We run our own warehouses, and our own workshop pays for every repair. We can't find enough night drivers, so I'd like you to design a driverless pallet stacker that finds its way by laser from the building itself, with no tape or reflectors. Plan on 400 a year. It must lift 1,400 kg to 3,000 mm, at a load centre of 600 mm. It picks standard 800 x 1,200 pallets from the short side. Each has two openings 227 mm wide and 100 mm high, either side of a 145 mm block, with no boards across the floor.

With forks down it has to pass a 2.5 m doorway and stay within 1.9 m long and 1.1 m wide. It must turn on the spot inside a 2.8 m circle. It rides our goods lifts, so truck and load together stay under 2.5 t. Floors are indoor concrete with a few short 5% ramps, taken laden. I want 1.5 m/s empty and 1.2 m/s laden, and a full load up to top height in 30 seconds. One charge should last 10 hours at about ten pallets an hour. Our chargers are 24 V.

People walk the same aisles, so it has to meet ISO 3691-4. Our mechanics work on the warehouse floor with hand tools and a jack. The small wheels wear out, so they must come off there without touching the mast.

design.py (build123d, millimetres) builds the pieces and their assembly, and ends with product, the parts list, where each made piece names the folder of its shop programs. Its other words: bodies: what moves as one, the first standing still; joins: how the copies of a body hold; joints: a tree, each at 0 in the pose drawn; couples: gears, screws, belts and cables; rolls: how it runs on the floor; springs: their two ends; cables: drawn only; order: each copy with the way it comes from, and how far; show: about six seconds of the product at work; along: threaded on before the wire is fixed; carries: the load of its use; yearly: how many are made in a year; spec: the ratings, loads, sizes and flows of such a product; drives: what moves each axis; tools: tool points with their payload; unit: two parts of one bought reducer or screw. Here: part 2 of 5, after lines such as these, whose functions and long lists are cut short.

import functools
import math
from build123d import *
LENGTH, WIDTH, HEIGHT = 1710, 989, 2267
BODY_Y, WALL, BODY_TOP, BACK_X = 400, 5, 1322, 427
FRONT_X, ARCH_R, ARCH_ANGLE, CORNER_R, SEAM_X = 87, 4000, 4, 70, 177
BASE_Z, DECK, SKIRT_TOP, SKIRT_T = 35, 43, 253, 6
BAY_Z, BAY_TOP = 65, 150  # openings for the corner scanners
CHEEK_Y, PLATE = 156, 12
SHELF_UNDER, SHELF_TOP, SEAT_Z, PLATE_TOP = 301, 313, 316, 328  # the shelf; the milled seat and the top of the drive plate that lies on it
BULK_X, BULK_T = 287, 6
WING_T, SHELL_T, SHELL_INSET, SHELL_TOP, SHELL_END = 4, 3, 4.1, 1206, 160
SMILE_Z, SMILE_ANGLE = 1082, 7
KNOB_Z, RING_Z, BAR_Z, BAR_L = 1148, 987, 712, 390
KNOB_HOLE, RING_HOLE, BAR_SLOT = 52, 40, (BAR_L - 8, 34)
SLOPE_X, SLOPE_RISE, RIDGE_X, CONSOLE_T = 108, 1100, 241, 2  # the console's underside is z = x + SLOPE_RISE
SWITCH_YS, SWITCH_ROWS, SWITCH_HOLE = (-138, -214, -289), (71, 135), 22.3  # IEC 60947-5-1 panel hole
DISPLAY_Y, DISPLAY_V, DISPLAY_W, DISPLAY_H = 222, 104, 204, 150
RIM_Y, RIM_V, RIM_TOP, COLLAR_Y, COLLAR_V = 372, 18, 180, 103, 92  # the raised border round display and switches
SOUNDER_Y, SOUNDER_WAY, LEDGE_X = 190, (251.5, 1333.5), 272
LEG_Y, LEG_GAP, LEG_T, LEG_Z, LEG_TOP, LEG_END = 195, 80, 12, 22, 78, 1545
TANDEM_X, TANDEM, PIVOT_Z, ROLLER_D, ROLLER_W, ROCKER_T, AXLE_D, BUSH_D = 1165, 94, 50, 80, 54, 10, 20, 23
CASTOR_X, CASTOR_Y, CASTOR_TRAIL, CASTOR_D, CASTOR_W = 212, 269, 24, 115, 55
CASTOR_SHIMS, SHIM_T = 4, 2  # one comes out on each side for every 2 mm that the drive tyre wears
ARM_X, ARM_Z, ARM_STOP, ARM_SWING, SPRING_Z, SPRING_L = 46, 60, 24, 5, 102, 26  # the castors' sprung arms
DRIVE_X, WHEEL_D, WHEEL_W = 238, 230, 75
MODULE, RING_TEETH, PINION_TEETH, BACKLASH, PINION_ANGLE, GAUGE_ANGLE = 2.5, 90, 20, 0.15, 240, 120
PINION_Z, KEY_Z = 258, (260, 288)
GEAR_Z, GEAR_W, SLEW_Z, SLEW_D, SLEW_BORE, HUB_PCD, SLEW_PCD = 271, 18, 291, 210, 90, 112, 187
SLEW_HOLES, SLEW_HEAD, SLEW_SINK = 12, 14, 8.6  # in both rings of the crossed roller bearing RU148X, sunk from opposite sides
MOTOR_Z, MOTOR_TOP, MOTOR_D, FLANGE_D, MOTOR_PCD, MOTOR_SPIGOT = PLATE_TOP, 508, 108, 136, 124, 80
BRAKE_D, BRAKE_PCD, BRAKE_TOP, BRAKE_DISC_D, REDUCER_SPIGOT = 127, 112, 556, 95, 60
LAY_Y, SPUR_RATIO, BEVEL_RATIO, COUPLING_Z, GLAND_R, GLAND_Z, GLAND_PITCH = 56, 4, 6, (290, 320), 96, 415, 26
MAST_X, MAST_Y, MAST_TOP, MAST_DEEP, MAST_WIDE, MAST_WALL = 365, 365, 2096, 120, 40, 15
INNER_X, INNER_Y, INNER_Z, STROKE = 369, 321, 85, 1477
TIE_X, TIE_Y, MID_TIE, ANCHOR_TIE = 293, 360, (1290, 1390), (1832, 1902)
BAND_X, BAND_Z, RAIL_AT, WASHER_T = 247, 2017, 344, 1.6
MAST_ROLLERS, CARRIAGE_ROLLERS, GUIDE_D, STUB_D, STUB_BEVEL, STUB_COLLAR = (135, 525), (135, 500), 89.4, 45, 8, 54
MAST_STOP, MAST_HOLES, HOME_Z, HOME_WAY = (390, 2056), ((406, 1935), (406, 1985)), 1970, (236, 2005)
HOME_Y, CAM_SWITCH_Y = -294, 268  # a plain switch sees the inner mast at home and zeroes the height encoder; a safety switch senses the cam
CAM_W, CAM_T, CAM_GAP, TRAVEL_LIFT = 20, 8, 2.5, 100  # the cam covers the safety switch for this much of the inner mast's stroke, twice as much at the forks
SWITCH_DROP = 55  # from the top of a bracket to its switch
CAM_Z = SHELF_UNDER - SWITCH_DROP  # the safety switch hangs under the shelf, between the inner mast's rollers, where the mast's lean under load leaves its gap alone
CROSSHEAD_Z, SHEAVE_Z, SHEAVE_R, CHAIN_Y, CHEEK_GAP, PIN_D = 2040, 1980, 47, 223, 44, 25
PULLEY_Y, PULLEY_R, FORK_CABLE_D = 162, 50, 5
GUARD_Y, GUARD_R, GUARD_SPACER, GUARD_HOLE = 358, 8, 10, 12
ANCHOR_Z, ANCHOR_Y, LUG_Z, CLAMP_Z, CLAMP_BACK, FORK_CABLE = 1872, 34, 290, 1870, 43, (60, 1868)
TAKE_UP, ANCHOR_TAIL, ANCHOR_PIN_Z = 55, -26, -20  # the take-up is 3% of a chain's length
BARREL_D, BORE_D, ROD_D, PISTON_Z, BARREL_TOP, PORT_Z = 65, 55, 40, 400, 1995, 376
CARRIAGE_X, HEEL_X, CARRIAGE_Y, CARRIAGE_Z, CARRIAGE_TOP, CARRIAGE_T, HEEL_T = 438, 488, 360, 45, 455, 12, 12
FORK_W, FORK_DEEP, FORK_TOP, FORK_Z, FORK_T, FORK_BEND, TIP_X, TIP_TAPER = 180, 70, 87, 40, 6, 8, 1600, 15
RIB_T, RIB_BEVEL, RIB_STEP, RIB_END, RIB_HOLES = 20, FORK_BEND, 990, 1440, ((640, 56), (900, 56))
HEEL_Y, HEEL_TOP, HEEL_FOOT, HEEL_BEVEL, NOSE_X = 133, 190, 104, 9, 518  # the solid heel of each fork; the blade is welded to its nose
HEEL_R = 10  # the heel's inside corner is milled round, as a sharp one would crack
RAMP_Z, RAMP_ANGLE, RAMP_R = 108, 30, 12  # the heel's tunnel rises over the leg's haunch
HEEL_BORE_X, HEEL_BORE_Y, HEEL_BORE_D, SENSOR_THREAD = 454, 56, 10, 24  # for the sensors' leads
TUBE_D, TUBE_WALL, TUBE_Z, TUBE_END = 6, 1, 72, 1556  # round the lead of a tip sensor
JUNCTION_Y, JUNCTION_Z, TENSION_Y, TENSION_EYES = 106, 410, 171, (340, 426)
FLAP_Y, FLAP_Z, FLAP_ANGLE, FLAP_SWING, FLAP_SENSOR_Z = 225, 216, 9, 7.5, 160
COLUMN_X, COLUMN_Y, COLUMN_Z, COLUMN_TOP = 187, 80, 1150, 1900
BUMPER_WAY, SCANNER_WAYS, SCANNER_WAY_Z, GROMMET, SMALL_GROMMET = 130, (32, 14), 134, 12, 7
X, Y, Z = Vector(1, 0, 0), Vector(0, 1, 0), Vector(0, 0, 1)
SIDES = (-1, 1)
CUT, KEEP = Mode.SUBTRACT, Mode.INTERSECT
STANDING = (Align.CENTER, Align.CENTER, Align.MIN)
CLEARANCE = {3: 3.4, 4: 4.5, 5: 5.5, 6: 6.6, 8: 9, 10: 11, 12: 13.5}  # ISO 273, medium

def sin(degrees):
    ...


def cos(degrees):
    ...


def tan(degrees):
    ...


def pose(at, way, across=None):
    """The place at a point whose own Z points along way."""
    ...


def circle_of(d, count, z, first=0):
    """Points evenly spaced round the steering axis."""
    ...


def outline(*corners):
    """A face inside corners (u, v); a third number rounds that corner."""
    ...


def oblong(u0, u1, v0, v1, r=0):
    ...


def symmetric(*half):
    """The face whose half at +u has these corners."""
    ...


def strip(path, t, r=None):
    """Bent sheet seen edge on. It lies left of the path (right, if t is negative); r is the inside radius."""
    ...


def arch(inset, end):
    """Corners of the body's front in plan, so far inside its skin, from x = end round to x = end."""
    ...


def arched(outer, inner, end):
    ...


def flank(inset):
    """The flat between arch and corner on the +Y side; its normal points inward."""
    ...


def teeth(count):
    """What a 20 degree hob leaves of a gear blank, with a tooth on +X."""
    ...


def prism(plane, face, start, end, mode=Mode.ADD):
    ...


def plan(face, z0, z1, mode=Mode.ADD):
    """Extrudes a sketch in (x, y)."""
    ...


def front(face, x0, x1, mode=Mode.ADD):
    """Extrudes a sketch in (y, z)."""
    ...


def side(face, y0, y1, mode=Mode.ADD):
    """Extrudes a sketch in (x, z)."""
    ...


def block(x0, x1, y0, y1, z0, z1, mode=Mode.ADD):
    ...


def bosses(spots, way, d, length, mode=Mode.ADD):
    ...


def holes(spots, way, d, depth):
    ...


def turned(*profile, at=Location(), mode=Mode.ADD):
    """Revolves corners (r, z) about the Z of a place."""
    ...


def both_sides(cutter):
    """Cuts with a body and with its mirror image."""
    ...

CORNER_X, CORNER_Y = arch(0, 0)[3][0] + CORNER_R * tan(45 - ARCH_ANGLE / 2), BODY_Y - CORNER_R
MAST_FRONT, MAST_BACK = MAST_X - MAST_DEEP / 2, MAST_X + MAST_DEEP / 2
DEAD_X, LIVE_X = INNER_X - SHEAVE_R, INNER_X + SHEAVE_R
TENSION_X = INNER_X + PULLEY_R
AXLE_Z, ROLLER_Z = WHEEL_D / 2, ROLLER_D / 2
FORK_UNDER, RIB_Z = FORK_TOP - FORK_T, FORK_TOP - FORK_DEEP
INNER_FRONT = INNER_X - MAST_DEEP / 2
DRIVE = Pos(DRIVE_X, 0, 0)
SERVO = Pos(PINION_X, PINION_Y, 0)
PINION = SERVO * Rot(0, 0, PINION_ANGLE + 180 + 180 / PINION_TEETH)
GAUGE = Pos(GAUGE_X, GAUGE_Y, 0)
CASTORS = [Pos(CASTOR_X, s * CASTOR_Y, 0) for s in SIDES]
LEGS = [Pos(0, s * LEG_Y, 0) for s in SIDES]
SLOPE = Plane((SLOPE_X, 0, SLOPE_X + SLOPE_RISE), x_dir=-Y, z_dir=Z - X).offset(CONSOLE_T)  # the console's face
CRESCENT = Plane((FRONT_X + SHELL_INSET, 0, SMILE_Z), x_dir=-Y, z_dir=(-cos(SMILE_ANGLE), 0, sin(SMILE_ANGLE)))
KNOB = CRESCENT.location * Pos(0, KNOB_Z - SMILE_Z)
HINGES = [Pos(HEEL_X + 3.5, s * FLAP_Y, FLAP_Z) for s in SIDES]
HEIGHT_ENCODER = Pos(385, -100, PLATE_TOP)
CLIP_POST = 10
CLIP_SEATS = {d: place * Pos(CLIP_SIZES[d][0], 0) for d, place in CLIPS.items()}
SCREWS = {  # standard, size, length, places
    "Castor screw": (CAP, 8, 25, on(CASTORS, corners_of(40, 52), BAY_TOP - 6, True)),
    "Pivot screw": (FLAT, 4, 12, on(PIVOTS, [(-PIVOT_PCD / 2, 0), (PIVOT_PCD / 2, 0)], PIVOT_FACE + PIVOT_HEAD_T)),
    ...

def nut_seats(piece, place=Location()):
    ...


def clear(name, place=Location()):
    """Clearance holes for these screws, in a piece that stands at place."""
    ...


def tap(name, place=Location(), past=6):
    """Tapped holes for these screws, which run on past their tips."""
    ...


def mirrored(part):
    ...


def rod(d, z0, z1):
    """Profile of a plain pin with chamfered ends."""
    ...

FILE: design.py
@functools.cache
def spring_pin(d, length):  # ISO 8752: 0.4 over size when free, drawn as fitted
    with BuildPart() as pin:
        Cylinder(d / 2, length)
        Cylinder(0.3 * d, length, mode=CUT)
        block(0, d, -0.1 * d, 0.1 * d, -length, length, CUT)
    return pin.part


@functools.cache
def circlip(groove, thick, lug, back):  # DIN 471, as fitted
    with BuildPart() as clip:
        with BuildSketch():
            with Locations((0, 0.2 * back)):
                Circle(groove / 2 + 0.8 * back)
            with Locations((0, -groove / 2 - lug / 2 + 1)):
                Rectangle(3 * lug, lug)
            Circle(groove / 2, mode=CUT)
            Rectangle(lug, groove, align=(Align.CENTER, Align.MAX), mode=CUT)
            with Locations((-lug, 0.5 - groove / 2 - lug / 2), (lug, 0.5 - groove / 2 - lug / 2)):
                Circle(1, mode=CUT)
        extrude(amount=thick)
    return clip.part


def make_castor_top():
    with BuildPart() as top:
        plan(oblong(-52, 52, -64, 64, 10), BAY_TOP - 6, BAY_TOP)
        turned((0, 124), (22, 124), (22, 128), (12, 128), (12, 136), (38, 136), (38, 145), (0, 145))
        clear("Castor screw", CASTORS[0])
    return top.part


def make_castor_shim():
    with BuildPart() as shim:
        plan(oblong(-52, 52, -64, 64, 10), BAY_TOP, BAY_TOP + SHIM_T)
        clear("Castor screw", CASTORS[0])
    return shim.part


ARM_Y = CASTOR_W / 2 + 1  # inner face of an arm's plates


def make_castor_fork():
    leg, seat = ARM_Y + 5.5, ARM_X + SPRING_L
    with BuildPart() as fork:
        turned((12.05, 128.05), (22.5, 128.05), (22.5, 122), (40, 122), (40, 135.95), (12.05, 135.95))
        plan(outline((26, -leg - 6), (60, -leg - 6), (seat + 6, -18), (seat + 6, 18), (60, leg + 6), (26, leg + 6)), 122, 128)
        block(seat, seat + 6, -18, 18, SPRING_Z - 16, 122)
        for s in SIDES:
            side(outline((-12, 128), (-12, 122), (ARM_X - 14, ARM_Z - 13, 10), (ARM_X + 14, ARM_Z - 13, 10), (ARM_X + 14, 128)), *sorted((s * leg, s * (leg + 6))))
        for z, d in ((ARM_Z, 12), (ARM_Z + ARM_STOP, 8)):  # pivot and stop pin
            bosses([(ARM_X, -leg, z)], Y, d, 2 * leg)
    return fork.part


def make_castor_arm():
    """A bell crank between wheel and spring: 900 N on the wheel lift it off its stop, and it gives 6 mm"""
    x, z, stop = -CASTOR_TRAIL, CASTOR_D / 2, ARM_Z + ARM_STOP
    with BuildPart() as arm:
        for s in SIDES:
            side(outline((x - 14, z - 14, 12), (ARM_X + 12, z - 12, 10), (ARM_X + 12, stop + 8, 4), (ARM_X, SPRING_Z + 14), (ARM_X - 12, SPRING_Z + 14), (ARM_X - 24, z + 16, 10),
                         (x - 14, z + 14, 12)), *sorted((s * ARM_Y, s * (ARM_Y + 5))))
            bosses([(x, s * (CASTOR_W / 2 + 0.1), z)], Y * s, 24, 2)
        block(ARM_X - 8, ARM_X, -ARM_Y, ARM_Y, SPRING_Z - 13, SPRING_Z + 14)
        bosses([(x, -ARM_Y, z)], Y, 15, 2 * ARM_Y)
        holes([(ARM_X, -50, ARM_Z)], Y, 12.1, 100)
        side(oblong(ARM_X - 4 - ARM_STOP * sin(ARM_SWING), ARM_X + 4, stop - 4.6, stop + 4.6), -50, 50, CUT)
    return arm.part


def make_castor_spring():  # polyurethane, 30 long when free
    with BuildPart() as spring:
        bosses([(ARM_X, 0, SPRING_Z)], X, 25, SPRING_L)
    return spring.part


def make_castor_wheel():
    r, half = CASTOR_D / 2, CASTOR_W / 2
    with BuildPart() as wheel:
        turned((7.55, -half), (20, -half), (24, 6 - half), (40, 6 - half), (44, -half), (r, -half, 5), (r, half, 5), (44, half), (40, half - 6), (24, half - 6), (20, half), (7.55, half))
    return wheel.part


# Drive and steering: these pieces stand on the steering axis, with z from the floor.
# Motor, brake and encoder are fast to the chassis and only the gearbox steers under them, so no cable bends or twists

AXLE = pose((0, 0, AXLE_Z), Y, X)
LAY = Pos(0, LAY_Y, 0)
INPUT = ((0, 238), (10.7, 238), (10.7, 250), (9, 250), (9, COUPLING_Z[0] - 8), (15, COUPLING_Z[0] - 8), (15, COUPLING_Z[1]), (0, COUPLING_Z[1]))
LAY_SHAFT = ((0, 160), (7, 160), (9, 174), (8, 174), (8, 238), (44.7, 238), (44.7, 250), (8, 250), (8, 258), (0, 258))
OUTPUT = ((0, 22), (48, 22), (48, 38), (22, 38), (22, 66), (54, 66), (54, 78), (17, 78), (17, 100), (0, 100))


def grown(profile, play):
    """The room that a turned part needs."""
    return offset(outline(*profile, *[(-r, z) for r, z in reversed(profile[1:-1])]), play, kind=Kind.INTERSECTION, mode=Mode.PRIVATE) & oblong(0, 200, -200, 700)


def room(profile, at=Location(), play=0.1):
    revolve(at * (Plane.XZ * grown(profile, play)), axis=Axis.Z.located(at), mode=CUT)


def make_gearbox():
    with BuildPart() as box:
        side(outline((-62, AXLE_Z - 62, 61.9), (62, AXLE_Z - 62, 61.9), (62, AXLE_Z + 20), (46, 234), (-46, 234), (-62, AXLE_Z + 20)), 42, 106)
        turned((0, 233), (100, 233), (104, 237), (104, GEAR_Z - 4), (100, GEAR_Z), (SLEW_BORE / 2 - 0.02, GEAR_Z), (SLEW_BORE / 2 - 0.02, SEAT_Z - 2), (SLEW_BORE / 2 - 1, SEAT_Z - 1), (0, SEAT_Z - 1))
        bosses([(0, 106, AXLE_Z)], Y, 70, 4)  # bearing cover
        room(INPUT)
        room(LAY_SHAFT, LAY)
        room(OUTPUT, AXLE)
        tap("Hub screw", DRIVE, past=3)
    return box.part


def d_shaft(d, z0, z1, mode=Mode.ADD):
    """A shaft with a flat, or its bore."""
    plan(Face(Wire.make_circle(d / 2)) & oblong(-d, 0.38 * d, -d, d), z0, z1, mode)


def make_gearbox_input():
    with BuildPart() as shaft:
        turned(*INPUT)
        d_shaft(19, *COUPLING_Z, CUT)
    return shaft.part


def make_gearbox_lay_shaft():
    with BuildPart() as shaft:
        turned(*LAY_SHAFT)
    return shaft.part


def make_gearbox_output():
    with BuildPart() as shaft:
        turned(*OUTPUT, at=AXLE)
        bosses([(0, 22, AXLE_Z)], -Y, 44.95, 8)  # pilot
        tap("Wheel screw", DRIVE, past=3)
    return shaft.part


def make_drive_wheel():
    half = WHEEL_W / 2
    with BuildPart() as wheel:
        turned((22.5, 10), (78, 10, 6), (84, -half), (92, -half), (92, half), (84, half), (80, 22, 4), (22.5, 22), at=AXLE)
        clear("Wheel screw", DRIVE)
    return wheel.part


def make_drive_tyre():
    half = WHEEL_W / 2
    with BuildPart() as tyre:
        turned((92, -half), (WHEEL_D / 2, -half, 8), (WHEEL_D / 2, half, 8), (92, half), at=AXLE)
    return tyre.part


def rim(count):
    return MODULE * (count + 2) / 2


def bored(d, z0, z1):
    """Profile of a bore with chamfered mouths, from the top down."""
    return (d / 2 + 0.6, z1), (d / 2, z1 - 0.6), (d / 2, z0 + 0.6), (d / 2 + 0.6, z0)


GEAR_TOP = GEAR_Z + GEAR_W
PINION_BORE, KEY_W, KEY_TO = 20, 6, 12.8  # DIN 6885 keyway
PINION_HRC, RING_HRC, GEAR_SKIN = 54, 52, 1  # the teeth are induction hardened, and the bores ground afterwards


def ring_blank(bore=SLEW_BORE):
    """The boss touches the bearing's inner ring only."""
    return (rim(RING_TEETH), GEAR_Z), (rim(RING_TEETH), GEAR_TOP), (67.5, GEAR_TOP), (67.5, SLEW_Z), *bored(bore, GEAR_Z, SLEW_Z)


def pinion_blank(bore=PINION_BORE):
    return (18.5, PINION_Z), (19, PINION_Z + 0.5), (19, GEAR_Z - 1), (rim(PINION_TEETH), GEAR_Z - 1), (rim(PINION_TEETH), GEAR_TOP + 1), *bored(bore, PINION_Z, GEAR_TOP + 1)


def make_ring_gear():
    with BuildPart() as gear:
        turned(*ring_blank())
        plan(teeth(RING_TEETH), GEAR_Z, SLEW_Z, KEEP)
        clear("Hub screw", DRIVE)
    return gear.part


def make_pinion():
    with BuildPart() as pinion:
        turned(*pinion_blank())
        plan(teeth(PINION_TEETH), PINION_Z, GEAR_TOP + 1, KEEP)
        block(0, KEY_TO, -KEY_W / 2, KEY_W / 2, PINION_Z, GEAR_TOP + 1, CUT)
    return pinion.part


def make_pinion_key():
    with BuildPart() as key:
        front(oblong(-3, 3, *KEY_Z, 2.99), 6.5, 12.5)
    return key.part


def slewing_holes(circle, face, way):
    spots = [(x - DRIVE_X, y, z) for x, y, z in circle_of(circle, SLEW_HOLES, face)]
    holes(spots, way, CLEARANCE[8], SEAT_Z - SLEW_Z)
    holes(spots, way, SLEW_HEAD, SLEW_SINK)


def make_slewing_outer_ring():
    r, mid = 74, SLEW_Z + 12.5
    with BuildPart() as outer:
        turned((r, SLEW_Z), (SLEW_D / 2, SLEW_Z), (SLEW_D / 2, SEAT_Z), (r, SEAT_Z), (r, mid + 7), (r + 7, mid), (r, mid - 7))
        slewing_holes(SLEW_PCD, SLEW_Z, Z)
    return outer.part


def make_slewing_inner_ring():
    r, mid = 73.9, SLEW_Z + 12.5
    with BuildPart() as inner:
        turned((SLEW_BORE / 2, SLEW_Z), (r, SLEW_Z), (r, mid - 7), (r + 7, mid), (r, mid + 7), (r, SEAT_Z), (SLEW_BORE / 2, SEAT_Z))
        slewing_holes(HUB_PCD, SEAT_Z, -Z)
    return inner.part


ROTOR = ((0, MOTOR_Z - 4), (12.5, MOTOR_Z - 4), (12.5, MOTOR_Z + 34), (30, MOTOR_Z + 34), (30, MOTOR_TOP - 26), (12.5, MOTOR_TOP - 26), (12.5, MOTOR_TOP), (0, MOTOR_TOP))
ROTOR_SENSOR = 0, 22 - GLAND_R, GLAND_Z + 52  # its plug, on the terminal box
BRAKE_POSTS = [(x - DRIVE_X, y, z) for x, y, z in circle_of(BRAKE_PCD, 3, MOTOR_TOP, 60)]


def make_traction_motor():
    r, spigot = MOTOR_D / 2, MOTOR_SPIGOT / 2
    with BuildPart() as motor:
        turned((0, MOTOR_Z - 4), (spigot - 0.5, MOTOR_Z - 4), (spigot, MOTOR_Z - 3.5), (spigot, MOTOR_Z), (FLANGE_D / 2, MOTOR_Z), (FLANGE_D / 2, MOTOR_Z + 12),
               (r, MOTOR_Z + 12), (r, MOTOR_TOP), (0, MOTOR_TOP))
        bosses(BRAKE_POSTS, -Z, BRAKE_D - BRAKE_PCD, 20)  # lugs of the end shield
        plan(oblong(-20, 20, 12 - GLAND_R, 10 - r, 4), GLAND_Z - 42, GLAND_Z + 42)  # terminal box
        bosses([(0, -GLAND_R, GLAND_Z + k * GLAND_PITCH) for k in (-1, 0, 1)], Y, 18, 12)
        bosses([ROTOR_SENSOR], -Z, 12, 10)
        room(ROTOR)
        tap("Brake screw", DRIVE, past=4)
        clear("Motor screw", DRIVE)
    return motor.part


def make_traction_rotor():
    with BuildPart() as rotor:
        turned(*ROTOR)
        d_shaft(18.96, COUPLING_Z[0] + 2, MOTOR_Z)
        d_shaft(18.96, MOTOR_TOP, MOTOR_TOP + 20)
        bosses([(0, 0, MOTOR_TOP)], Z, 12, BRAKE_TOP - MOTOR_TOP + 18)
    return rotor.part


def make_brake():
    """It has two stages. The first, 10 N m, stops the empty truck at 2.2 m/s2 and one with a raised load at 0.9, so no wheel leaves the floor. The second falls in after 0.6 s:
    16 N m are 3.3 kN at the tyre, 1.5 times what holds the laden truck on 10%. From 1.2 m/s that truck stops in 0.7 m on the level, and in 1.4 m down 7%."""
    r = BRAKE_D / 2
    with BuildPart() as brake:
        turned((17.5, MOTOR_TOP + 9.1), (r - 0.5, MOTOR_TOP + 9.1), (r - 0.5, MOTOR_TOP + 16), (r, MOTOR_TOP + 16), (r, BRAKE_TOP - 1), (r - 1, BRAKE_TOP), (17.5, BRAKE_TOP))
        bosses(BRAKE_POSTS, Z, 11, 10)
        clear("Brake screw", DRIVE)
        tap("Encoder screw", DRIVE, past=3)
    return brake.part


def make_brake_disc():
    with BuildPart() as disc:
        turned((0, MOTOR_TOP + 0.05), (BRAKE_DISC_D / 2, MOTOR_TOP + 0.05), (BRAKE_DISC_D / 2, MOTOR_TOP + 9), (17, MOTOR_TOP + 9), (17, MOTOR_TOP + 20), (0, MOTOR_TOP + 20))
        d_shaft(19, MOTOR_TOP, MOTOR_TOP + 20, CUT)
    return disc.part


def make_traction_encoder():
    with BuildPart() as encoder:
        plan(oblong(-10, 10, -42, 42, 6), BRAKE_TOP, BRAKE_TOP + 3)
        turned((0, BRAKE_TOP), (29, BRAKE_TOP), (29, BRAKE_TOP + 28, 3), (0, BRAKE_TOP + 28))
        bosses([(-18, 15, BRAKE_TOP + 16)], -X, 12, 16)
        holes([(0, 0, BRAKE_TOP)], Z, 12.2, 20)
        clear("Encoder screw", DRIVE)
    return encoder.part


SERVO_SHAFT = ((0, PINION_Z + 0.5), (9.99, PINION_Z + 0.5), (9.99, GEAR_Z + GEAR_W + 1), (12.5, GEAR_Z + GEAR_W + 1), (12.5, 345), (25, 345), (25, 360), (0, 360))
SERVO_TOP = 548


def make_steering_reducer():
    r = REDUCER_SPIGOT / 2
    with BuildPart() as reducer:
        plan(oblong(-42, 42, -42, 42, 8), PLATE_TOP, PLATE_TOP + 10)
        turned((0, 296), (20, 296), (20, SEAT_Z), (r - 1, SEAT_Z), (r, SEAT_Z + 1), (r, PLATE_TOP), (40, PLATE_TOP), (40, 410), (30, 418), (0, 418))
        room(SERVO_SHAFT)
        clear("Servo screw", SERVO)
    return reducer.part


def make_steering_servo():
    with BuildPart() as servo:
        plan(oblong(-30, 30, -30, 30, 8), 418, SERVO_TOP - 28)
        turned((0, SERVO_TOP - 28), (28, SERVO_TOP - 28), (28, SERVO_TOP, 3), (0, SERVO_TOP))  # absolute encoder
        bosses([(0, -26, 500)], -Y, 20, 16)
        bosses([(0, -26, SERVO_TOP - 14)], -Y, 15, 16)
    return servo.part


def make_steering_shaft():
    with BuildPart() as shaft:
        turned(*SERVO_SHAFT)
        front(oblong(-2.99, 2.99, *KEY_Z, 2.98), 6.5, 12.5, CUT)  # keyway P9
        tap("Pinion screw", PINION, past=3)
    return shaft.part


GAUGE_SHAFT = ((0, GEAR_TOP - 1), (6, GEAR_TOP - 1), (6, 345), (12, 345), (12, 355), (0, 355))
GAUGE_TOP, GAUGE_PLUG = 400, (0, 44, 384)


def make_steering_encoder():
    """Reads the ring gear by a pinion of its own, and so tells the safety relay the wheel's angle whatever the servo does."""
    r = REDUCER_SPIGOT / 2
    with BuildPart() as encoder:
        plan(oblong(-42, 42, -42, 42, 8), PLATE_TOP, PLATE_TOP + 10)
        turned((0, 296), (16, 296), (16, SEAT_Z), (r - 1, SEAT_Z), (r, SEAT_Z + 1), (r, PLATE_TOP), (29, PLATE_TOP), (29, GAUGE_TOP, 3), (0, GAUGE_TOP))
        bosses([GAUGE_PLUG], -Y, 14, 18)
        room(GAUGE_SHAFT)
        clear("Servo screw", GAUGE)
    return encoder.part


def make_encoder_pinion():
    with BuildPart() as pinion:
        Cylinder(rim(PINION_TEETH), GEAR_TOP - 1, align=STANDING)
        plan(teeth(PINION_TEETH), GEAR_Z + 3, GEAR_TOP - 1, KEEP)
        turned(*GAUGE_SHAFT)
    return pinion.part


# Masts


def channel(middle, back, z0, z1):
    """Rolled mast channel with its web at y = back, open toward -Y."""
    x0, x1, tips = middle - MAST_DEEP / 2, middle + MAST_DEEP / 2, back - MAST_WIDE
    web = back - MAST_WALL
    plan(outline((x0, tips), (x0 + MAST_WALL, tips), (x0 + MAST_WALL, web), (x1 - MAST_WALL, web), (x1 - MAST_WALL, tips), (x1, tips), (x1, back), (x0, back)), z0, z1)


def make_outer_upright_left():
    with BuildPart() as upright:
        channel(MAST_X, MAST_Y, LEG_TOP, MAST_TOP)
        tap("Mast stop")
        holes([(x, MAST_Y, z) for x, z in MAST_HOLES], -Y, 6, MAST_WALL)
    return upright.part


def make_outer_upright_right():
    return mirrored(make_outer_upright_left())


def make_inner_upright_left():
    with BuildPart() as upright:
        channel(INNER_X, INNER_Y, INNER_Z, CROSSHEAD_Z + 55)
        holes([(MAST_X, INNER_Y, z) for z in MAST_ROLLERS], -Y, STUB_D, MAST_WALL)
    return upright.part


def make_inner_upright_right():
    with BuildPart() as upright:
        mirror(make_inner_upright_left(), about=Plane.XZ)
        holes([(INNER_FRONT, HOME_Y, HOME_Z)], X, 16, MAST_WALL)  # the home switch sees this hole
    return upright.part


def make_mast_cam():
    """Full speed is allowed only while the safety switch senses it; it stands flush with the upright's flange, and passes the ties as that does"""
    y = INNER_Y - MAST_WIDE
    with BuildPart() as cam:
        front(oblong(y - CAM_W, y, CAM_Z - TRAVEL_LIFT, CAM_Z + 15), INNER_FRONT, INNER_FRONT + CAM_T)
    return cam.part


def make_mid_tie():
    with BuildPart() as tie:
        front(oblong(-TIE_Y, TIE_Y, *MID_TIE), TIE_X, MAST_FRONT)
        tap("Guard screw")
    return tie.part


def make_anchor_tie():
    with BuildPart() as tie:
        front(oblong(-TIE_Y, TIE_Y, *ANCHOR_TIE), TIE_X, MAST_FRONT)
        holes([(TIE_X, *FORK_CABLE)], X, 14, PLATE)
        holes([CLIP_SEATS[5].position], -X, 5, CLIP_POST + PLATE)
        for screws in ("Guard screw", "Anchor screw", "Clamp screw", "Column top screw"):
            tap(screws)
    return tie.part


def make_guard_rail():
    with BuildPart() as rail:
        front(oblong(-12.5, 12.5, MID_TIE[1], ANCHOR_TIE[0]), TIE_X, MAST_FRONT)
        tap("Guard screw", RAILS[0])
    return rail.part


def make_bulkhead_rail():
    with BuildPart() as rail:
        front(oblong(-12.5, 12.5, SHELF_TOP, MID_TIE[0]), TIE_X, MAST_FRONT)
    return rail.part


RAILS = [Pos(0, s * RAIL_AT) for s in SIDES]


def make_top_tie():
    with BuildPart() as tie:
        plan(strip([(MAST_FRONT, MAST_Y), (BAND_X, MAST_Y), (BAND_X, -MAST_Y), (MAST_FRONT, -MAST_Y)], 8, 12), BAND_Z, MAST_TOP)
        holes([(BAND_X, s * CHAIN_Y, 2070) for s in SIDES], X, 26, 8)  # for crane hooks
        tap("Head screw")
    return tie.part


SWITCH_FACE, SWITCH_T, SWITCH_L = 297, 3, 50


def switch_bracket(d):
    """Hangs by its short leg, with a slot for a switch of this thread."""
    r, top = d / 2 + 0.25, HOME_Z + SWITCH_DROP
    with BuildPart() as bracket:
        side(strip([(BAND_X + 8, top), (SWITCH_FACE, top), (SWITCH_FACE, 1948)], -SWITCH_T), -15, 15)
        front(oblong(-r, r, HOME_Z - 12, HOME_Z + 3 * d, r - 0.05), SWITCH_FACE - SWITCH_T, SWITCH_FACE, CUT)
    return bracket.part


def make_switch_bracket():
    return switch_bracket(8)


def make_cam_switch_bracket():
    """One under the shelf carries the safety switch; the one under the top tie is a spare seat."""
    return switch_bracket(12)


GUARD_SEATS = [pose((BULK_X, p.position.Y, p.position.Z), X) for name in ("Guard screw", "Column top screw") for p in SCREWS[name][3]]


def make_guard():
    """The screws bear on steel spacers, so that the pane is not squeezed and can grow with the heat."""
    with BuildPart() as guard:
        front(oblong(-GUARD_Y, GUARD_Y, BODY_TOP + 4, ANCHOR_TIE[1], GUARD_R), BULK_X, TIE_X)
        holes([(BULK_X, *FORK_CABLE)], X, GROMMET + 6, BULK_T)
        holes([p.position for p in GUARD_SEATS], X, GUARD_HOLE, BULK_T)
    return guard.part


def make_crosshead():
    half = INNER_Y - MAST_WALL
    with BuildPart() as beam:
        block(INNER_X - 35, INNER_X + 35, -half, half, CROSSHEAD_Z, CROSSHEAD_Z + 55)
        clear("Rod screw")
    return beam.part


def make_inner_tie():
    """It steps over the drive plate; at full lift it stays 16 under the chain anchors and 20 under the cylinder's saddle"""
    x, half, low, drop = INNER_FRONT, INNER_Y - MAST_WIDE, PLATE_TOP + 5, 20
    with BuildPart() as tie:
        front(symmetric((182, low, 6), (194, low - drop, 6), (half, low - drop), (half, low + 40 - drop), (204, low + 40 - drop, 6), (176, low + 40, 6)), x, x + MAST_WALL)
    return tie.part


def stub(wall):
    """Its spigot fills the wall and is welded from behind, in a groove 8 deep that is then ground flush: 13 kN give 28 MPa there, and no bead lies near the roller."""
    r = STUB_D / 2 - 0.05
    return ((0, -wall), (r - STUB_BEVEL, -wall), (r, STUB_BEVEL - wall), (r, 0), (STUB_COLLAR / 2, 0), (STUB_COLLAR / 2, 3), (19.99, 3), (19.99, 23), (18.75, 23), (18.75, 24.85), (19.99, 24.85),
            (19.99, 26.5), (19.5, 27), (10.4, 27), (10, 26.6), (10, 18), (0, 18))  # journal g6, groove for a DIN 471 circlip


THRUST_PAD = rod(19.94, 19, 28.6)  # shims under it set the side play to 0.4


def make_roller_stub():
    with BuildPart() as part:
        turned(*stub(MAST_WALL))
    return part.part


def make_carriage_stub():
    with BuildPart() as part:
        turned(*stub(PLATE))
    return part.part


def make_thrust_pad():
    with BuildPart() as pad:
        turned(*THRUST_PAD)
    return pad.part


def make_guide_roller():
    r = GUIDE_D / 2
    with BuildPart() as roller:
        turned((30.05, 3), (r, 3, 1), (r, 23, 1), (30.05, 23), (30.05, 17), (34.05, 13), (30.05, 9))
    return roller.part


def make_guide_roller_inner_ring():
    with BuildPart() as inner:
        turned((20, 3), (30, 3), (30, 9), (34, 13), (30, 17), (30, 23), (20, 23))
    return inner.part


def make_sheave_cheek():
    with BuildPart() as cheek:
        with BuildSketch(Plane.XZ):
            add(outline((-30, CROSSHEAD_Z), (-30, SHEAVE_Z - 30, 29.9), (30, SHEAVE_Z - 30, 29.9), (30, CROSSHEAD_Z)))
            with Locations((0, SHEAVE_Z)):
                Circle(PIN_D / 2, mode=CUT)
        extrude(amount=5, both=True)
    return cheek.part


TREAD, SEAT = SHEAVE_R - 7.5, 61.985 / 2  # M7 seats of two 6305 bearings
SHEAVE = ((51, -19), (52, -18), (52, -13), (TREAD, -13), (TREAD, 13), (52, 13), (52, 18), (51, 19),
          (31.5, 19), (SEAT, 18.5), (SEAT, 2), (27.5, 2), (27.5, -2), (SEAT, -2), (SEAT, -18.5), (31.5, -19))


def make_sheave():
    with BuildPart() as sheave:
        turned(*SHEAVE)
    return sheave.part


PIN_FACE = CHEEK_GAP / 2 + 10
PIN_R = (PIN_D - 0.02) / 2  # g6
PIN_GROOVE = PIN_FACE + 2.1  # the ring under the circlip is chosen to suit: the welded cheeks may stand 2 too wide or too narrow
PIN_END = ((PIN_R, -PIN_FACE), (PIN_R, PIN_GROOVE), (11.95, PIN_GROOVE), (11.95, PIN_GROOVE + 1.3), (PIN_R, PIN_GROOVE + 1.3), (PIN_R, PIN_GROOVE + 3.2), (11.7, PIN_GROOVE + 4), (0, PIN_GROOVE + 4))
PULLEY_AT = PULLEY_Y - CHAIN_Y
SHEAVE_PIN = ((0, -PIN_FACE - 5), (15.5, -PIN_FACE - 5), (16, -PIN_FACE - 4.5), (16, -PIN_FACE), *PIN_END)
JOURNAL = ((0, -16.2), (9.2, -16.2), (9.95, -15.45), (9.95, -13.5), (9.5, -13.5), (9.5, -12.2), (9.95, -12.2), (9.95, 12.2), (16, 12.2))
PULLEY_PIN = (*[(r, PULLEY_AT + z) for r, z in JOURNAL], (16, -PIN_FACE), *PIN_END)
PULLEY_TREAD, PULLEY_RIM = PULLEY_R - FORK_CABLE_D / 2, CROSSHEAD_Z - SHEAVE_Z - 4  # the cable can't pass between rim and crosshead
PULLEY = ((PULLEY_RIM - 0.5, -12), (PULLEY_RIM, -11.5), (PULLEY_RIM, -4), (PULLEY_TREAD, -4), (PULLEY_TREAD, 4), (PULLEY_RIM, 4), (PULLEY_RIM, 11.5), (PULLEY_RIM - 0.5, 12), *bored(20, -12, 12))


def make_sheave_pin():
    with BuildPart() as pin:
        turned(*SHEAVE_PIN)
    return pin.part


def make_pulley_pin():
    with BuildPart() as pin:
        turned(*PULLEY_PIN)
    return pin.part


def make_cable_pulley():
    with BuildPart() as pulley:
        turned(*PULLEY)
    return pulley.part


def make_anchor_block():
    with BuildPart() as anchor:
        block(MAST_FRONT, MAST_FRONT + 35, -ANCHOR_Y, ANCHOR_Y, ANCHOR_Z, ANCHOR_Z + 30)
        holes([(DEAD_X, 0, ANCHOR_Z)], Z, 17, 30)
        clear("Anchor screw", Pos(0, CHAIN_Y))
    return anchor.part


CLEVIS = 68  # the chain's pin above the underside of block or lug


def chain_bolt(clevis):
    """A threaded shank with the chain's pin so high; a pin through its tail keeps the nut on."""
    with BuildPart() as anchor:
        turned((0, ANCHOR_TAIL), (7, ANCHOR_TAIL), (8, ANCHOR_TAIL + 1), (8, clevis - 18), (0, clevis - 18))
        side(outline((-8, clevis - 20), (8, clevis - 20), (8, clevis + 8, 7.9), (-8, clevis + 8, 7.9)), -11, 11)
        for y in (-5, 5):
            block(-8, 8, y - 2, y + 2, clevis - 9, clevis + 8, CUT)
        bosses([(0, -12.5, clevis)], Y, 6, 25)
        holes([(0, -8, ANCHOR_PIN_Z)], Y, 4, 16)
    return anchor.part


def make_chain_anchor():
    return chain_bolt(CLEVIS)


def make_chain_adjuster():
    return chain_bolt(CLEVIS + TAKE_UP)


def make_cylinder_barrel():
    r, top = BARREL_D / 2, PISTON_Z + 40 + STROKE
    with BuildPart() as barrel:
        turned((0, PLATE_TOP - 10), (11.5, PLATE_TOP - 10), (12.3, PLATE_TOP - 9), (12.3, PLATE_TOP), (r + 3, PLATE_TOP), (r + 3, PISTON_Z - 4), (r, PISTON_Z), (r, BARREL_TOP - 50),
               (r + 3, BARREL_TOP - 47), (r + 3, BARREL_TOP - 2), (r + 1, BARREL_TOP), (ROD_D / 2 + 0.05, BARREL_TOP), (ROD_D / 2 + 0.05, top), (BORE_D / 2, top), (BORE_D / 2, PISTON_Z), (0, PISTON_Z))
        turned((r - 1, CLAMP_Z - 8), (r + 4, CLAMP_Z - 8), (r + 4, CLAMP_Z), (r - 1, CLAMP_Z))  # collar under the clamp
        bosses([(0, 20, PORT_Z)], Y, 26, 38)  # hose-burst valve, G3/8
        holes([(0, 0, PORT_Z)], Y, 8, 58)
        holes([(0, 0, PORT_Z - 7)], Z, 12, PISTON_Z - PORT_Z + 7)
    return barrel.part

def make_cylinder_rod():
    r = BORE_D / 2 - 0.05
    with BuildPart() as rod:
        turned((0, PISTON_Z), (r, PISTON_Z), (r, PISTON_Z + 40), (ROD_D / 2, PISTON_Z + 40), (ROD_D / 2, CROSSHEAD_Z - 1), (ROD_D / 2 - 1, CROSSHEAD_Z), (0, CROSSHEAD_Z))
        tap("Rod screw", Pos(INNER_X, 0))
    return rod.part


def clamp_half(x0, x1):
    with BuildPart() as half:
        with BuildSketch(Plane.XY.offset(CLAMP_Z)):
            add(oblong(x0, x1, -52, 52, 2))
            with Locations((INNER_X, 0)):
                Circle(BARREL_D / 2, mode=CUT)
        extrude(amount=20)
        clear("Clamp screw")
    return half.part


def make_cylinder_saddle():
    return clamp_half(MAST_FRONT, INNER_X)


def make_cylinder_cap():
    return clamp_half(INNER_X + 2, INNER_X + CLAMP_BACK)


# Carriage and forks

SHOULDER_Y, SHOULDER_Z, BAND_T, BAND_END = 300, 325, 5, LEG_Y + HEEL_Y
RIB_Y = FORK_W / 2 - FORK_T
TUNNEL_Y = RIB_Y - RIB_T
TUBE_Y = LEG_Y - TUNNEL_Y + TUBE_D / 2


def carriage_face():
    """What band and heels leave for the carriage's plates; the rear scanner looks out between the heels."""
    slant = math.degrees(math.atan2(CARRIAGE_Y - SHOULDER_Y, CARRIAGE_TOP - SHOULDER_Z))
    y, top = CARRIAGE_Y - BAND_T, CARRIAGE_TOP - BAND_T
    return symmetric((BAND_END, HEEL_TOP), (BAND_END, CARRIAGE_Z + BAND_T), (y, CARRIAGE_Z + BAND_T, BAND_T), (y, SHOULDER_Z - BAND_T * tan(slant / 2), BAND_T), (SHOULDER_Y - BAND_T * tan(45 - slant / 2), top, BAND_T))


def make_carriage_back():
    with BuildPart() as plate:
        front(carriage_face(), CARRIAGE_X, CARRIAGE_X + CARRIAGE_T)
        front(oblong(JUNCTION_Y - 25, JUNCTION_Y + 25, JUNCTION_Z - 15, JUNCTION_Z + 15, 10), CARRIAGE_X, HEEL_X, CUT)  # for the sensors' cables
        tap("Junction screw")
    return plate.part


def make_carriage_front():
    x = HEEL_X - HEEL_T
    with BuildPart() as plate:
        front(carriage_face(), x, HEEL_X)
        front(oblong(-85, 85, 396, CARRIAGE_TOP + 9, 4), x, HEEL_X, CUT)  # for the camera
        holes([(x, 0, 350)], X, 14, HEEL_T)
        tap("Hinge screw")
    return plate.part


RAMP = Plane((CARRIAGE_X, 0, RAMP_Z), x_dir=Y, z_dir=(cos(RAMP_ANGLE), 0, -sin(RAMP_ANGLE)))
RAMP_L = (RAMP_Z - FORK_UNDER) / sin(RAMP_ANGLE)
HEEL_BORES = ((-HEEL_BORE_Y, FORK_TOP), (0, FLAP_SENSOR_Z), (HEEL_BORE_Y, FORK_TOP))  # y, and the z that each goes down to


def make_fork_heel(machined=True):
    """Shank and root of the blade in one solid, so that no weld lies in the corner: a fork's 4.2 kN m give 60 to 110 MPa in the butt weld on the nose.
    The bevels round its top and sides take the seams to the carriage's plates, all laid from outside"""
    with BuildPart() as heel:
        front(symmetric((HEEL_FOOT, RIB_Z), (HEEL_Y, CARRIAGE_Z), (HEEL_Y, HEEL_TOP)), CARRIAGE_X, HEEL_X if machined else NOSE_X)
        if machined:
            front(symmetric((FORK_W / 2, RIB_Z), (FORK_W / 2, FORK_TOP, FORK_BEND + FORK_T)), HEEL_X, NOSE_X)
            fillet([e for e in heel.edges(Select.LAST).group_by(Axis.X)[0] if e.center().Z > RIB_Z + 1], HEEL_R)
            prism(RAMP, oblong(-TUNNEL_Y, TUNNEL_Y, -50, 0, RAMP_R), -30, RAMP_L + 2, CUT)
            for face, inward in ((CARRIAGE_X, HEEL_BEVEL), (HEEL_X, -HEEL_BEVEL)):
                side(outline((face, HEEL_TOP), (face + inward, HEEL_TOP), (face, HEEL_TOP - HEEL_BEVEL)), -HEEL_Y, HEEL_Y, CUT)
                for s in SIDES:
                    plan(outline((face, s * HEEL_Y), (face + inward, s * HEEL_Y), (face, s * (HEEL_Y - HEEL_BEVEL))), RIB_Z, HEEL_TOP, CUT)
            for y, z in HEEL_BORES:
                holes([(HEEL_BORE_X, y, HEEL_TOP)], -Z, HEEL_BORE_D, HEEL_TOP - z)
            holes([(HEEL_X, 0, FLAP_SENSOR_Z)], -X, 12, SENSOR_THREAD)
            holes([(HEEL_X, 0, FLAP_SENSOR_Z)], -X, 11, HEEL_X - CARRIAGE_X)
        front(symmetric((TUNNEL_Y, 0), (TUNNEL_Y, FORK_UNDER, 6)), CARRIAGE_X, NOSE_X, CUT)  # the leg lies in this tunnel
    return heel.part


def make_carriage_band():
    half = [(BAND_END, CARRIAGE_Z), (CARRIAGE_Y, CARRIAGE_Z), (CARRIAGE_Y, SHOULDER_Z), (SHOULDER_Y, CARRIAGE_TOP)]
    with BuildPart() as band:
        front(strip(half + [(-y, z) for y, z in reversed(half)], BAND_T), CARRIAGE_X, HEEL_X)
        clear("Camera screw")
    return band.part


def make_roller_plate():
    land = STUB_D / 2 + 15.5
    low, top = CARRIAGE_ROLLERS[0] - land - 7, CARRIAGE_ROLLERS[1] + land
    with BuildPart() as plate:
        side(outline((INNER_X - land, low, 30), (CARRIAGE_X, low), (CARRIAGE_X, 450), (MAST_BACK - 5, 468, 20), (INNER_X + 34, top, 30), (INNER_X - land, top, 30)), -PLATE / 2, PLATE / 2)
        holes([(INNER_X, -PLATE / 2, z) for z in CARRIAGE_ROLLERS], Y, STUB_D, PLATE)
    return plate.part


def make_chain_lug():
    with BuildPart() as lug:
        block(LIVE_X - 18, CARRIAGE_X, -20, 20, LUG_Z, LUG_Z + 30)
        holes([(LIVE_X, 0, LUG_Z)], Z, 17, 30)
    return lug.part


def make_wire_lug():  # the height encoder's wire hooks in here
    with BuildPart() as lug:
        plan(outline((CARRIAGE_X, -12), (CARRIAGE_X, 12), (375, 12, 10), (375, -12, 10)), 430, 435)
        holes([(HEIGHT_ENCODER.position.X, 0, 430)], Z, 6, 5)
    return lug.part


def make_tension_lug():
    z = TENSION_EYES[0]
    with BuildPart() as lug:
        side(outline((CARRIAGE_X, z - 6), (CARRIAGE_X, z + 6), (TENSION_X - 6, z + 6, 5), (TENSION_X - 6, z - 6, 5)), -1.5, 1.5)
        holes([(TENSION_X, -1.5, z)], Y, 6, 3)
    return lug.part


def make_tension_spring():
    """Keeps the fork cable taut with 13 N, and gives 50 mm as the chains stretch"""
    r, wire = 4.9, 1.2
    loops = TENSION_EYES[0] + 7, TENSION_EYES[1] - 7
    low, high = loops[0] + r, loops[1] - r
    with BuildPart() as spring:
        turned((0, low), (r + wire / 2, low), (r + wire / 2, high), (0, high), (0, high - wire), (r - wire / 2, high - wire), (r - wire / 2, low + wire), (0, low + wire))  # the coils
        with Locations(*[pose((0, 0, z), X) for z in loops]):
            Torus(r, wire / 2)
    return spring.part


def make_cable_grip():
    z, y = TENSION_EYES[1], TENSION_Y - PULLEY_Y
    with BuildPart() as grip:
        bosses([(0, 0, z + 2)], Z, 9, 22)
        block(-3, 3, 0, y, z + 12, z + 20)
        side(oblong(-6, 6, z - 6, z + 20, 5), y - 1.5, y + 1.5)
        holes([(0, y - 1.5, z)], Y, 6, 3)
        holes([(0, 0, z)], Z, FORK_CABLE_D, 24)
    return grip.part


def make_fork():
    half = FORK_W / 2
    with BuildPart() as fork:
        front(strip([(half, FORK_Z), (half, FORK_TOP), (-half, FORK_TOP), (-half, FORK_Z)], FORK_T, FORK_BEND), NOSE_X, TIP_X)
        plan(oblong(TANDEM_X - 92, TANDEM_X + 92, -46, 46, 36), FORK_Z, FORK_TOP, CUT)  # over the rollers
    return fork.part


def make_fork_rib(bevelled=True):
    """Its end is bevelled from both faces, and welded to the heel before the channel goes over it. Of the bevels along its top, one clears the channel's bend and the other takes the weld."""
    low = FORK_UNDER - FORK_BEND
    with BuildPart() as rib:
        side(outline((NOSE_X, RIB_Z), (935, RIB_Z), (RIB_STEP, FORK_Z + 2), (RIB_END - 20, FORK_Z + 2), (RIB_END, low), (RIB_STEP + 30, low),
                     (RIB_STEP, FORK_UNDER), (NOSE_X, FORK_UNDER)), -RIB_T / 2, RIB_T / 2)
        holes([(x, -RIB_T / 2, z) for x, z in RIB_HOLES], Y, 7, RIB_T)  # hold it on the mill
        for s in SIDES * bevelled:
            face = s * RIB_T / 2
            front(outline((face - s * RIB_BEVEL, FORK_UNDER), (face, FORK_UNDER - RIB_BEVEL), (face, FORK_UNDER)), NOSE_X, RIB_STEP + 30, CUT)
            plan(outline((NOSE_X, face - s * RIB_BEVEL), (NOSE_X + RIB_BEVEL, face), (NOSE_X, face)), RIB_Z, FORK_UNDER, CUT)
    return rib.part


def make_lead_tube():
    with BuildPart() as tube:
        bosses([(HEEL_X, 0, TUBE_Z)], X, TUBE_D, TUBE_END - HEEL_X)
        holes([(HEEL_X, 0, TUBE_Z)], X, TUBE_D - 2 * TUBE_WALL, TUBE_END - HEEL_X)
    return tube.part


def tip_corners(inset=0):
    half = FORK_W / 2
    return [(TIP_X, -half), (TIP_X + 22, -half, 20), (LENGTH, (LENGTH - TIP_X - 22) * tan(TIP_TAPER) - half, 10 - inset)]


def make_tip_plate():
    right = tip_corners()
    with BuildPart() as plate:
        plan(outline(*right, *[(c[0], -c[1], *c[2:]) for c in reversed(right)]), FORK_UNDER, FORK_TOP)
        clear("Tip screw", LEGS[0])
    return plate.part


def make_tip_band():
    right = [(c[0], c[1], *[r - 4 for r in c[2:]]) for c in tip_corners()]
    with BuildPart() as band:
        plan(strip(right + [(c[0], -c[1], *c[2:]) for c in reversed(right)], 4), FORK_Z, FORK_UNDER)
        cheek = Plane((TIP_X + 22, -FORK_W / 2, 0), x_dir=(cos(TIP_TAPER), sin(TIP_TAPER), 0), z_dir=(sin(TIP_TAPER), -cos(TIP_TAPER), 0))
        both_sides(prism(cheek, oblong(14, 66, 54, 75, 10.4), -5, 1, Mode.PRIVATE))
        front(oblong(-16, 16, 54, 75, 5), LENGTH - 5, LENGTH, CUT)
    return band.part


def make_tip_sensor():
    with BuildPart() as sensor:
        side(oblong(1637, 1675, 55, FORK_UNDER, 2), -10, 10)
        bosses([(1675, 0, 65)], X, 12, 1.5)
        tap("Tip screw", LEGS[0], past=2)
    return sensor.part


def make_hinge_fixed_leaf():
    with BuildPart() as leaf:
        block(-3.5, -1.5, -30, 30, 0, 24)
        block(-3.5, -1.5, -15.2, 15.2, 0, 3.7, CUT)
        for s in SIDES:
            bosses([(0, s * 15.2, 0)], Y * s, 7, 14.8)
        bosses([(0, -30, 0)], Y, 3, 60)
        clear("Hinge screw", HINGES[0])
    return leaf.part


def make_hinge_moving_leaf():
    with BuildPart() as leaf:
        block(-1, 1, -30, 30, -24, -3.7)
        block(-1, 1, -15, 15, -4, 0)
        bosses([(0, -15, 0)], Y, 7, 30)
        holes([(0, -15, 0)], Y, 3.1, 30)
    return leaf.part


def make_flap_left():
    """Hangs from its hinge; the leg reaches down outside the fork, where the pallet's block meets it."""
    knee, out = -134, FORK_W / 2 + LEG_Y - FLAP_Y
    with BuildPart() as flap:
        side(strip([(1, -6), (1, knee), (1 - 34 * sin(FLAP_ANGLE), knee - 34 * cos(FLAP_ANGLE))], 2), -40, out + 40)
        front(outline((-40, -6), (40, -6), (40, -92, 5), (out + 40, -92, 8), (out + 40, -180), (out + 5, -180), (out + 5, -122, 4), (-40, -122, 8)), -20, 20, KEEP)
    return flap.part


def make_flap_right():
    return mirrored(make_flap_left())


def make_pallet_stop():  # takes the pallet's push behind the flap, and shields the switch
    with BuildPart() as stop:
        front(oblong(-60, 60, -20, 20, 4), 0, 6)
    return stop.part


def make_flap_sensor():
    with BuildPart() as sensor:
        Cylinder(6, 24, align=STANDING)
    return sensor.part


def make_camera():
    x0, z1 = CARRIAGE_X + 14, CARRIAGE_TOP - BAND_T
    with BuildPart() as camera:
        front(oblong(-82, 82, 400, z1, 5), x0, HEEL_X - 1)
        front(oblong(-70, 70, 412, 438, 12), HEEL_X - 3, HEEL_X, CUT)
        bosses([(HEEL_X - 3, y, 425) for y in (-52, 0, 52)], X, 16, 1.5)
        tap("Camera screw", past=3)
    return camera.part


JUNCTION_GLAND = TENSION_X, PULLEY_Y - 8 * FORK_CABLE_D, JUNCTION_Z - 35


def make_junction_box():
    y, z = JUNCTION_Y, JUNCTION_Z
    with BuildPart() as box:
        front(oblong(y - 50, y + 50, z - 8, z + 8, 3), CARRIAGE_X - 4, CARRIAGE_X)
        front(oblong(y - 34, y + 34, z - 25, z + 25, 5), LIVE_X - 10, CARRIAGE_X)
        bosses([JUNCTION_GLAND], Z, 14, 10)
        clear("Junction screw")
    return box.part


def make_wire_encoder():
    with BuildPart() as encoder:
        plan(oblong(-12, 12, -45, 45, 4), 0, 4)
        side(outline((-32, 0), (32, 0), (32, 66, 20), (-32, 66, 20)), -28, 28)
        bosses([(0, 0, 60)], Z, 12, 16)
        bosses([(0, -28, 40)], -Y, 14, 8)
        clear("Wire encoder screw", HEIGHT_ENCODER)
    return encoder.part


# Front cover and console


def shell_body(depth):
    """The cover's shape, so far under its dark face: an arch, a leaning crescent with the knob's dish, and the badge's recess."""
    rim = depth * tan(15 / 2)  # the recesses have flanks of 15 degrees
    with BuildPart() as body:
        plan(outline(*arch(SHELL_INSET + depth, SEAM_X + 20)), SKIRT_TOP - 20, SHELL_TOP + 20)
        prism(CRESCENT, oblong(-400, 400, -60, 200), -depth, 40, CUT)
        turned((0, -depth - 4), (31 + rim, -depth - 4), (31 + rim + 5 / tan(15), 1 - depth), (0, 1 - depth), at=KNOB, mode=CUT)
        x = FRONT_X + SHELL_INSET + depth
        badge = lambda e: symmetric((60 + e * 0.12, 302 - e, 20 + e), (130 + e, 319 - e * 0.79, 10 + e), (130 + e, 360 + e, 14 + e))
        loft([Plane.YZ.offset(x + 3.5) * badge(rim), Plane.YZ.offset(x - 0.5) * badge(rim + 4 / tan(15))], ruled=True, mode=CUT)
    return body.part


def make_cover_shell():
    with BuildPart() as shell:
        add(shell_body(0))
        add(shell_body(SHELL_T), mode=CUT)
        block(0, SHELL_END, -BODY_Y, BODY_Y, SKIRT_TOP + 1, SHELL_TOP, KEEP)
        holes([(0, 0, KNOB_Z - 1)], X, KNOB_HOLE, SHELL_END)
        holes([(0, 0, RING_Z)], X, RING_HOLE, SHELL_END)
        with BuildSketch(Plane.YZ), Locations((0, BAR_Z)):
            SlotOverall(*BAR_SLOT, rotation=90)
        extrude(amount=SHELL_END, mode=CUT)
    return shell.part


def round_corner(rows):
    """A cutter round the body's corner, square to the skin, through rows (angle, z0, z1)."""
    sections = []
    for angle, z0, z1 in rows:
        outward = Vector(-cos(angle), sin(angle))
        sections.append(Plane((CORNER_X, CORNER_Y, 0), x_dir=outward, z_dir=outward.cross(Z)) * oblong(CORNER_R - 10, CORNER_R + 5, z0, z1))
    loft(sections, mode=CUT)


def make_wing_left():
    under = SLOPE_RISE - 0.5
    top = lambda angle: CORNER_X - CORNER_R * cos(angle) + under
    flat_end = (CORNER_Y + CORNER_R * sin(ARCH_ANGLE)) / cos(ARCH_ANGLE)
    with BuildPart() as wing:
        plan(arched(0, WING_T, 260) & oblong(0, 300, 60, BODY_Y), SKIRT_TOP + 1, 1345)
        waist = [(flat_end, 284), (97, 423, 95), (99, 660, 2500), (143, 1058, 70), (flat_end, top(ARCH_ANGLE))]
        prism(flank(0), outline((0, 200), (flat_end, 200), *waist, (flat_end, 1400), (0, 1400)), -5, 20, CUT)
        round_corner([(ARCH_ANGLE, 200, 284), (20, 200, 273), (36, 200, 264), (52, 200, 257), (68, 200, 252)])
        round_corner([(a, top(a), 1400) for a in (ARCH_ANGLE + (90 - ARCH_ANGLE) * k / 7 for k in range(8))])
        side(outline((CORNER_X, top(90)), (RIDGE_X, RIDGE_X + under, 2), (258, BODY_TOP + 1.5), (258, BODY_TOP + 0.5), (234.5, BODY_TOP + 0.5), (SEAM_X - 0.5, 1264.5),
                     (SEAM_X - 0.5, 200), (300, 200), (300, 1400), (CORNER_X, 1400)), CORNER_Y, BODY_Y, CUT)
    return wing.part


def make_wing_right():
    return mirrored(make_wing_left())


def make_cover_hook():  # drops behind the skirt
    with BuildPart() as hook:
        plan(outline((-18, SKIRT_TOP - 4, 3), (18, SKIRT_TOP - 4, 3), (18, 305, 3), (-18, 305, 3)), 0, 3)
    return hook.part


COVER_HOOKS = [pose((x, s * y, 0), (cos(ARCH_ANGLE), -s * sin(ARCH_ANGLE), 0), (s * sin(ARCH_ANGLE), cos(ARCH_ANGLE), 0))
               for s in SIDES for x, y, _ in [flank(SHELL_INSET + SHELL_T).from_local_coords((307, 0, 0))]]


def make_cover_bracket():
    x0 = CRESCENT.offset(-SHELL_T).origin.X
    z0 = CRESCENT.offset(-SHELL_T).origin.Z
    rise = (x0 + SLOPE_RISE - z0) / (1 - tan(SMILE_ANGLE))  # where the crescent's back meets the console
    knee = (x0 + rise * tan(SMILE_ANGLE), z0 + rise)
    with BuildPart() as bracket:
        side(strip([(knee[0] - 50 * sin(SMILE_ANGLE), knee[1] - 50 * cos(SMILE_ANGLE)), knee, (knee[0] + 24, knee[1] + 24)], -3), -18, 18)
        nut_seats("Cover bracket", Pos(0, 90))
    return bracket.part


CONSOLE_Y, CONSOLE_CORNER = BODY_Y - 2, (CORNER_X - SLOPE_X) / cos(45)


def column_opening():
    return oblong(-COLUMN_Y - 3, COLUMN_Y + 3, 108, 300, 8)


def make_console():
    """Carries the front cover with it as one hood, which four screws free."""
    half, reach = CONSOLE_Y, CONSOLE_CORNER
    foot = RIDGE_X + RIDGE_X + SLOPE_RISE - BODY_TOP
    with BuildPart() as console:
        side(strip([(SLOPE_X, SLOPE_X + SLOPE_RISE), (RIDGE_X, RIDGE_X + SLOPE_RISE), (foot, BODY_TOP), (BULK_X - 1, BODY_TOP)], CONSOLE_T), -half, half)
        with BuildSketch(SLOPE):
            for s in SIDES:
                add(oblong(*sorted((s * CORNER_Y, s * BODY_Y)), -1, reach))
                with Locations((s * CORNER_Y, reach)):
                    Ellipse(half - CORNER_Y, (half - CORNER_Y) / cos(45), mode=CUT)
            with Locations(*[(-y, v) for y in SWITCH_YS for v in SWITCH_ROWS]):
                Circle(SWITCH_HOLE / 2)
            with Locations((-DISPLAY_Y, DISPLAY_V)):
                Rectangle(DISPLAY_W - 12, DISPLAY_H - 12)
        extrude(amount=-CONSOLE_T, mode=CUT)
        prism(SLOPE, column_opening(), -80, 5, CUT)
        holes([(SOUNDER_WAY[0], s * SOUNDER_Y, SOUNDER_WAY[1]) for s in SIDES], -X - Z, 8, 2 * CONSOLE_T)
        for screws in ("Console screw", "Cover screw"):
            clear(screws)
        nut_seats("Console")
    return console.part


def make_console_rim():
    half, reach = CONSOLE_Y, CONSOLE_CORNER
    with BuildPart() as rim:
        with BuildSketch(SLOPE):
            add(oblong(-CORNER_Y, CORNER_Y, 0, reach))
            add(oblong(-half, half, reach, RIM_TOP))
            with Locations((-CORNER_Y, reach), (CORNER_Y, reach)):
                Ellipse(half - CORNER_Y, (half - CORNER_Y) / cos(45))
            add(oblong(-half, half, 0, RIM_TOP), mode=KEEP)
            add(symmetric((RIM_Y, RIM_V, 50), (RIM_Y, RIM_TOP - 20, 15), (RIM_Y - 32, RIM_TOP - 6), (RIM_Y - 32, RIM_TOP)), mode=CUT)
        extrude(amount=CONSOLE_T)
    return rim.part


def make_console_collar():
    with BuildPart() as collar:
        prism(SLOPE, symmetric((COLLAR_Y, COLLAR_V, 20), (COLLAR_Y, RIM_TOP)) - column_opening(), 0, CONSOLE_T)
    return collar.part


def switch_neck(panel):
    bosses([(0, 0, 0)], -Z, 22, panel + 8)


def switch_contacts(panel):
    """Fixing ring and contact blocks of a 22 mm panel switch."""
    with BuildPart() as contacts:
        bosses([(0, 0, -panel)], -Z, 29, 9)
        plan(oblong(-14, 14, -18, 18, 2), -panel - 40, -panel - 9)
        holes([(0, 0, -panel)], -Z, 22, 8)
    return contacts.part


def make_stop_collar():
    with BuildPart() as collar:
        turned((0, 0), (28, 0), (28, 1.5), (15, 2.5), (15, 14), (0, 14))
        switch_neck(WALL)
    return collar.part


def make_stop_head():
    with BuildPart() as head:
        turned((0, 14), (11, 14), (11, 20), (20, 22), (20, 36, 7), (0, 37))
    return head.part
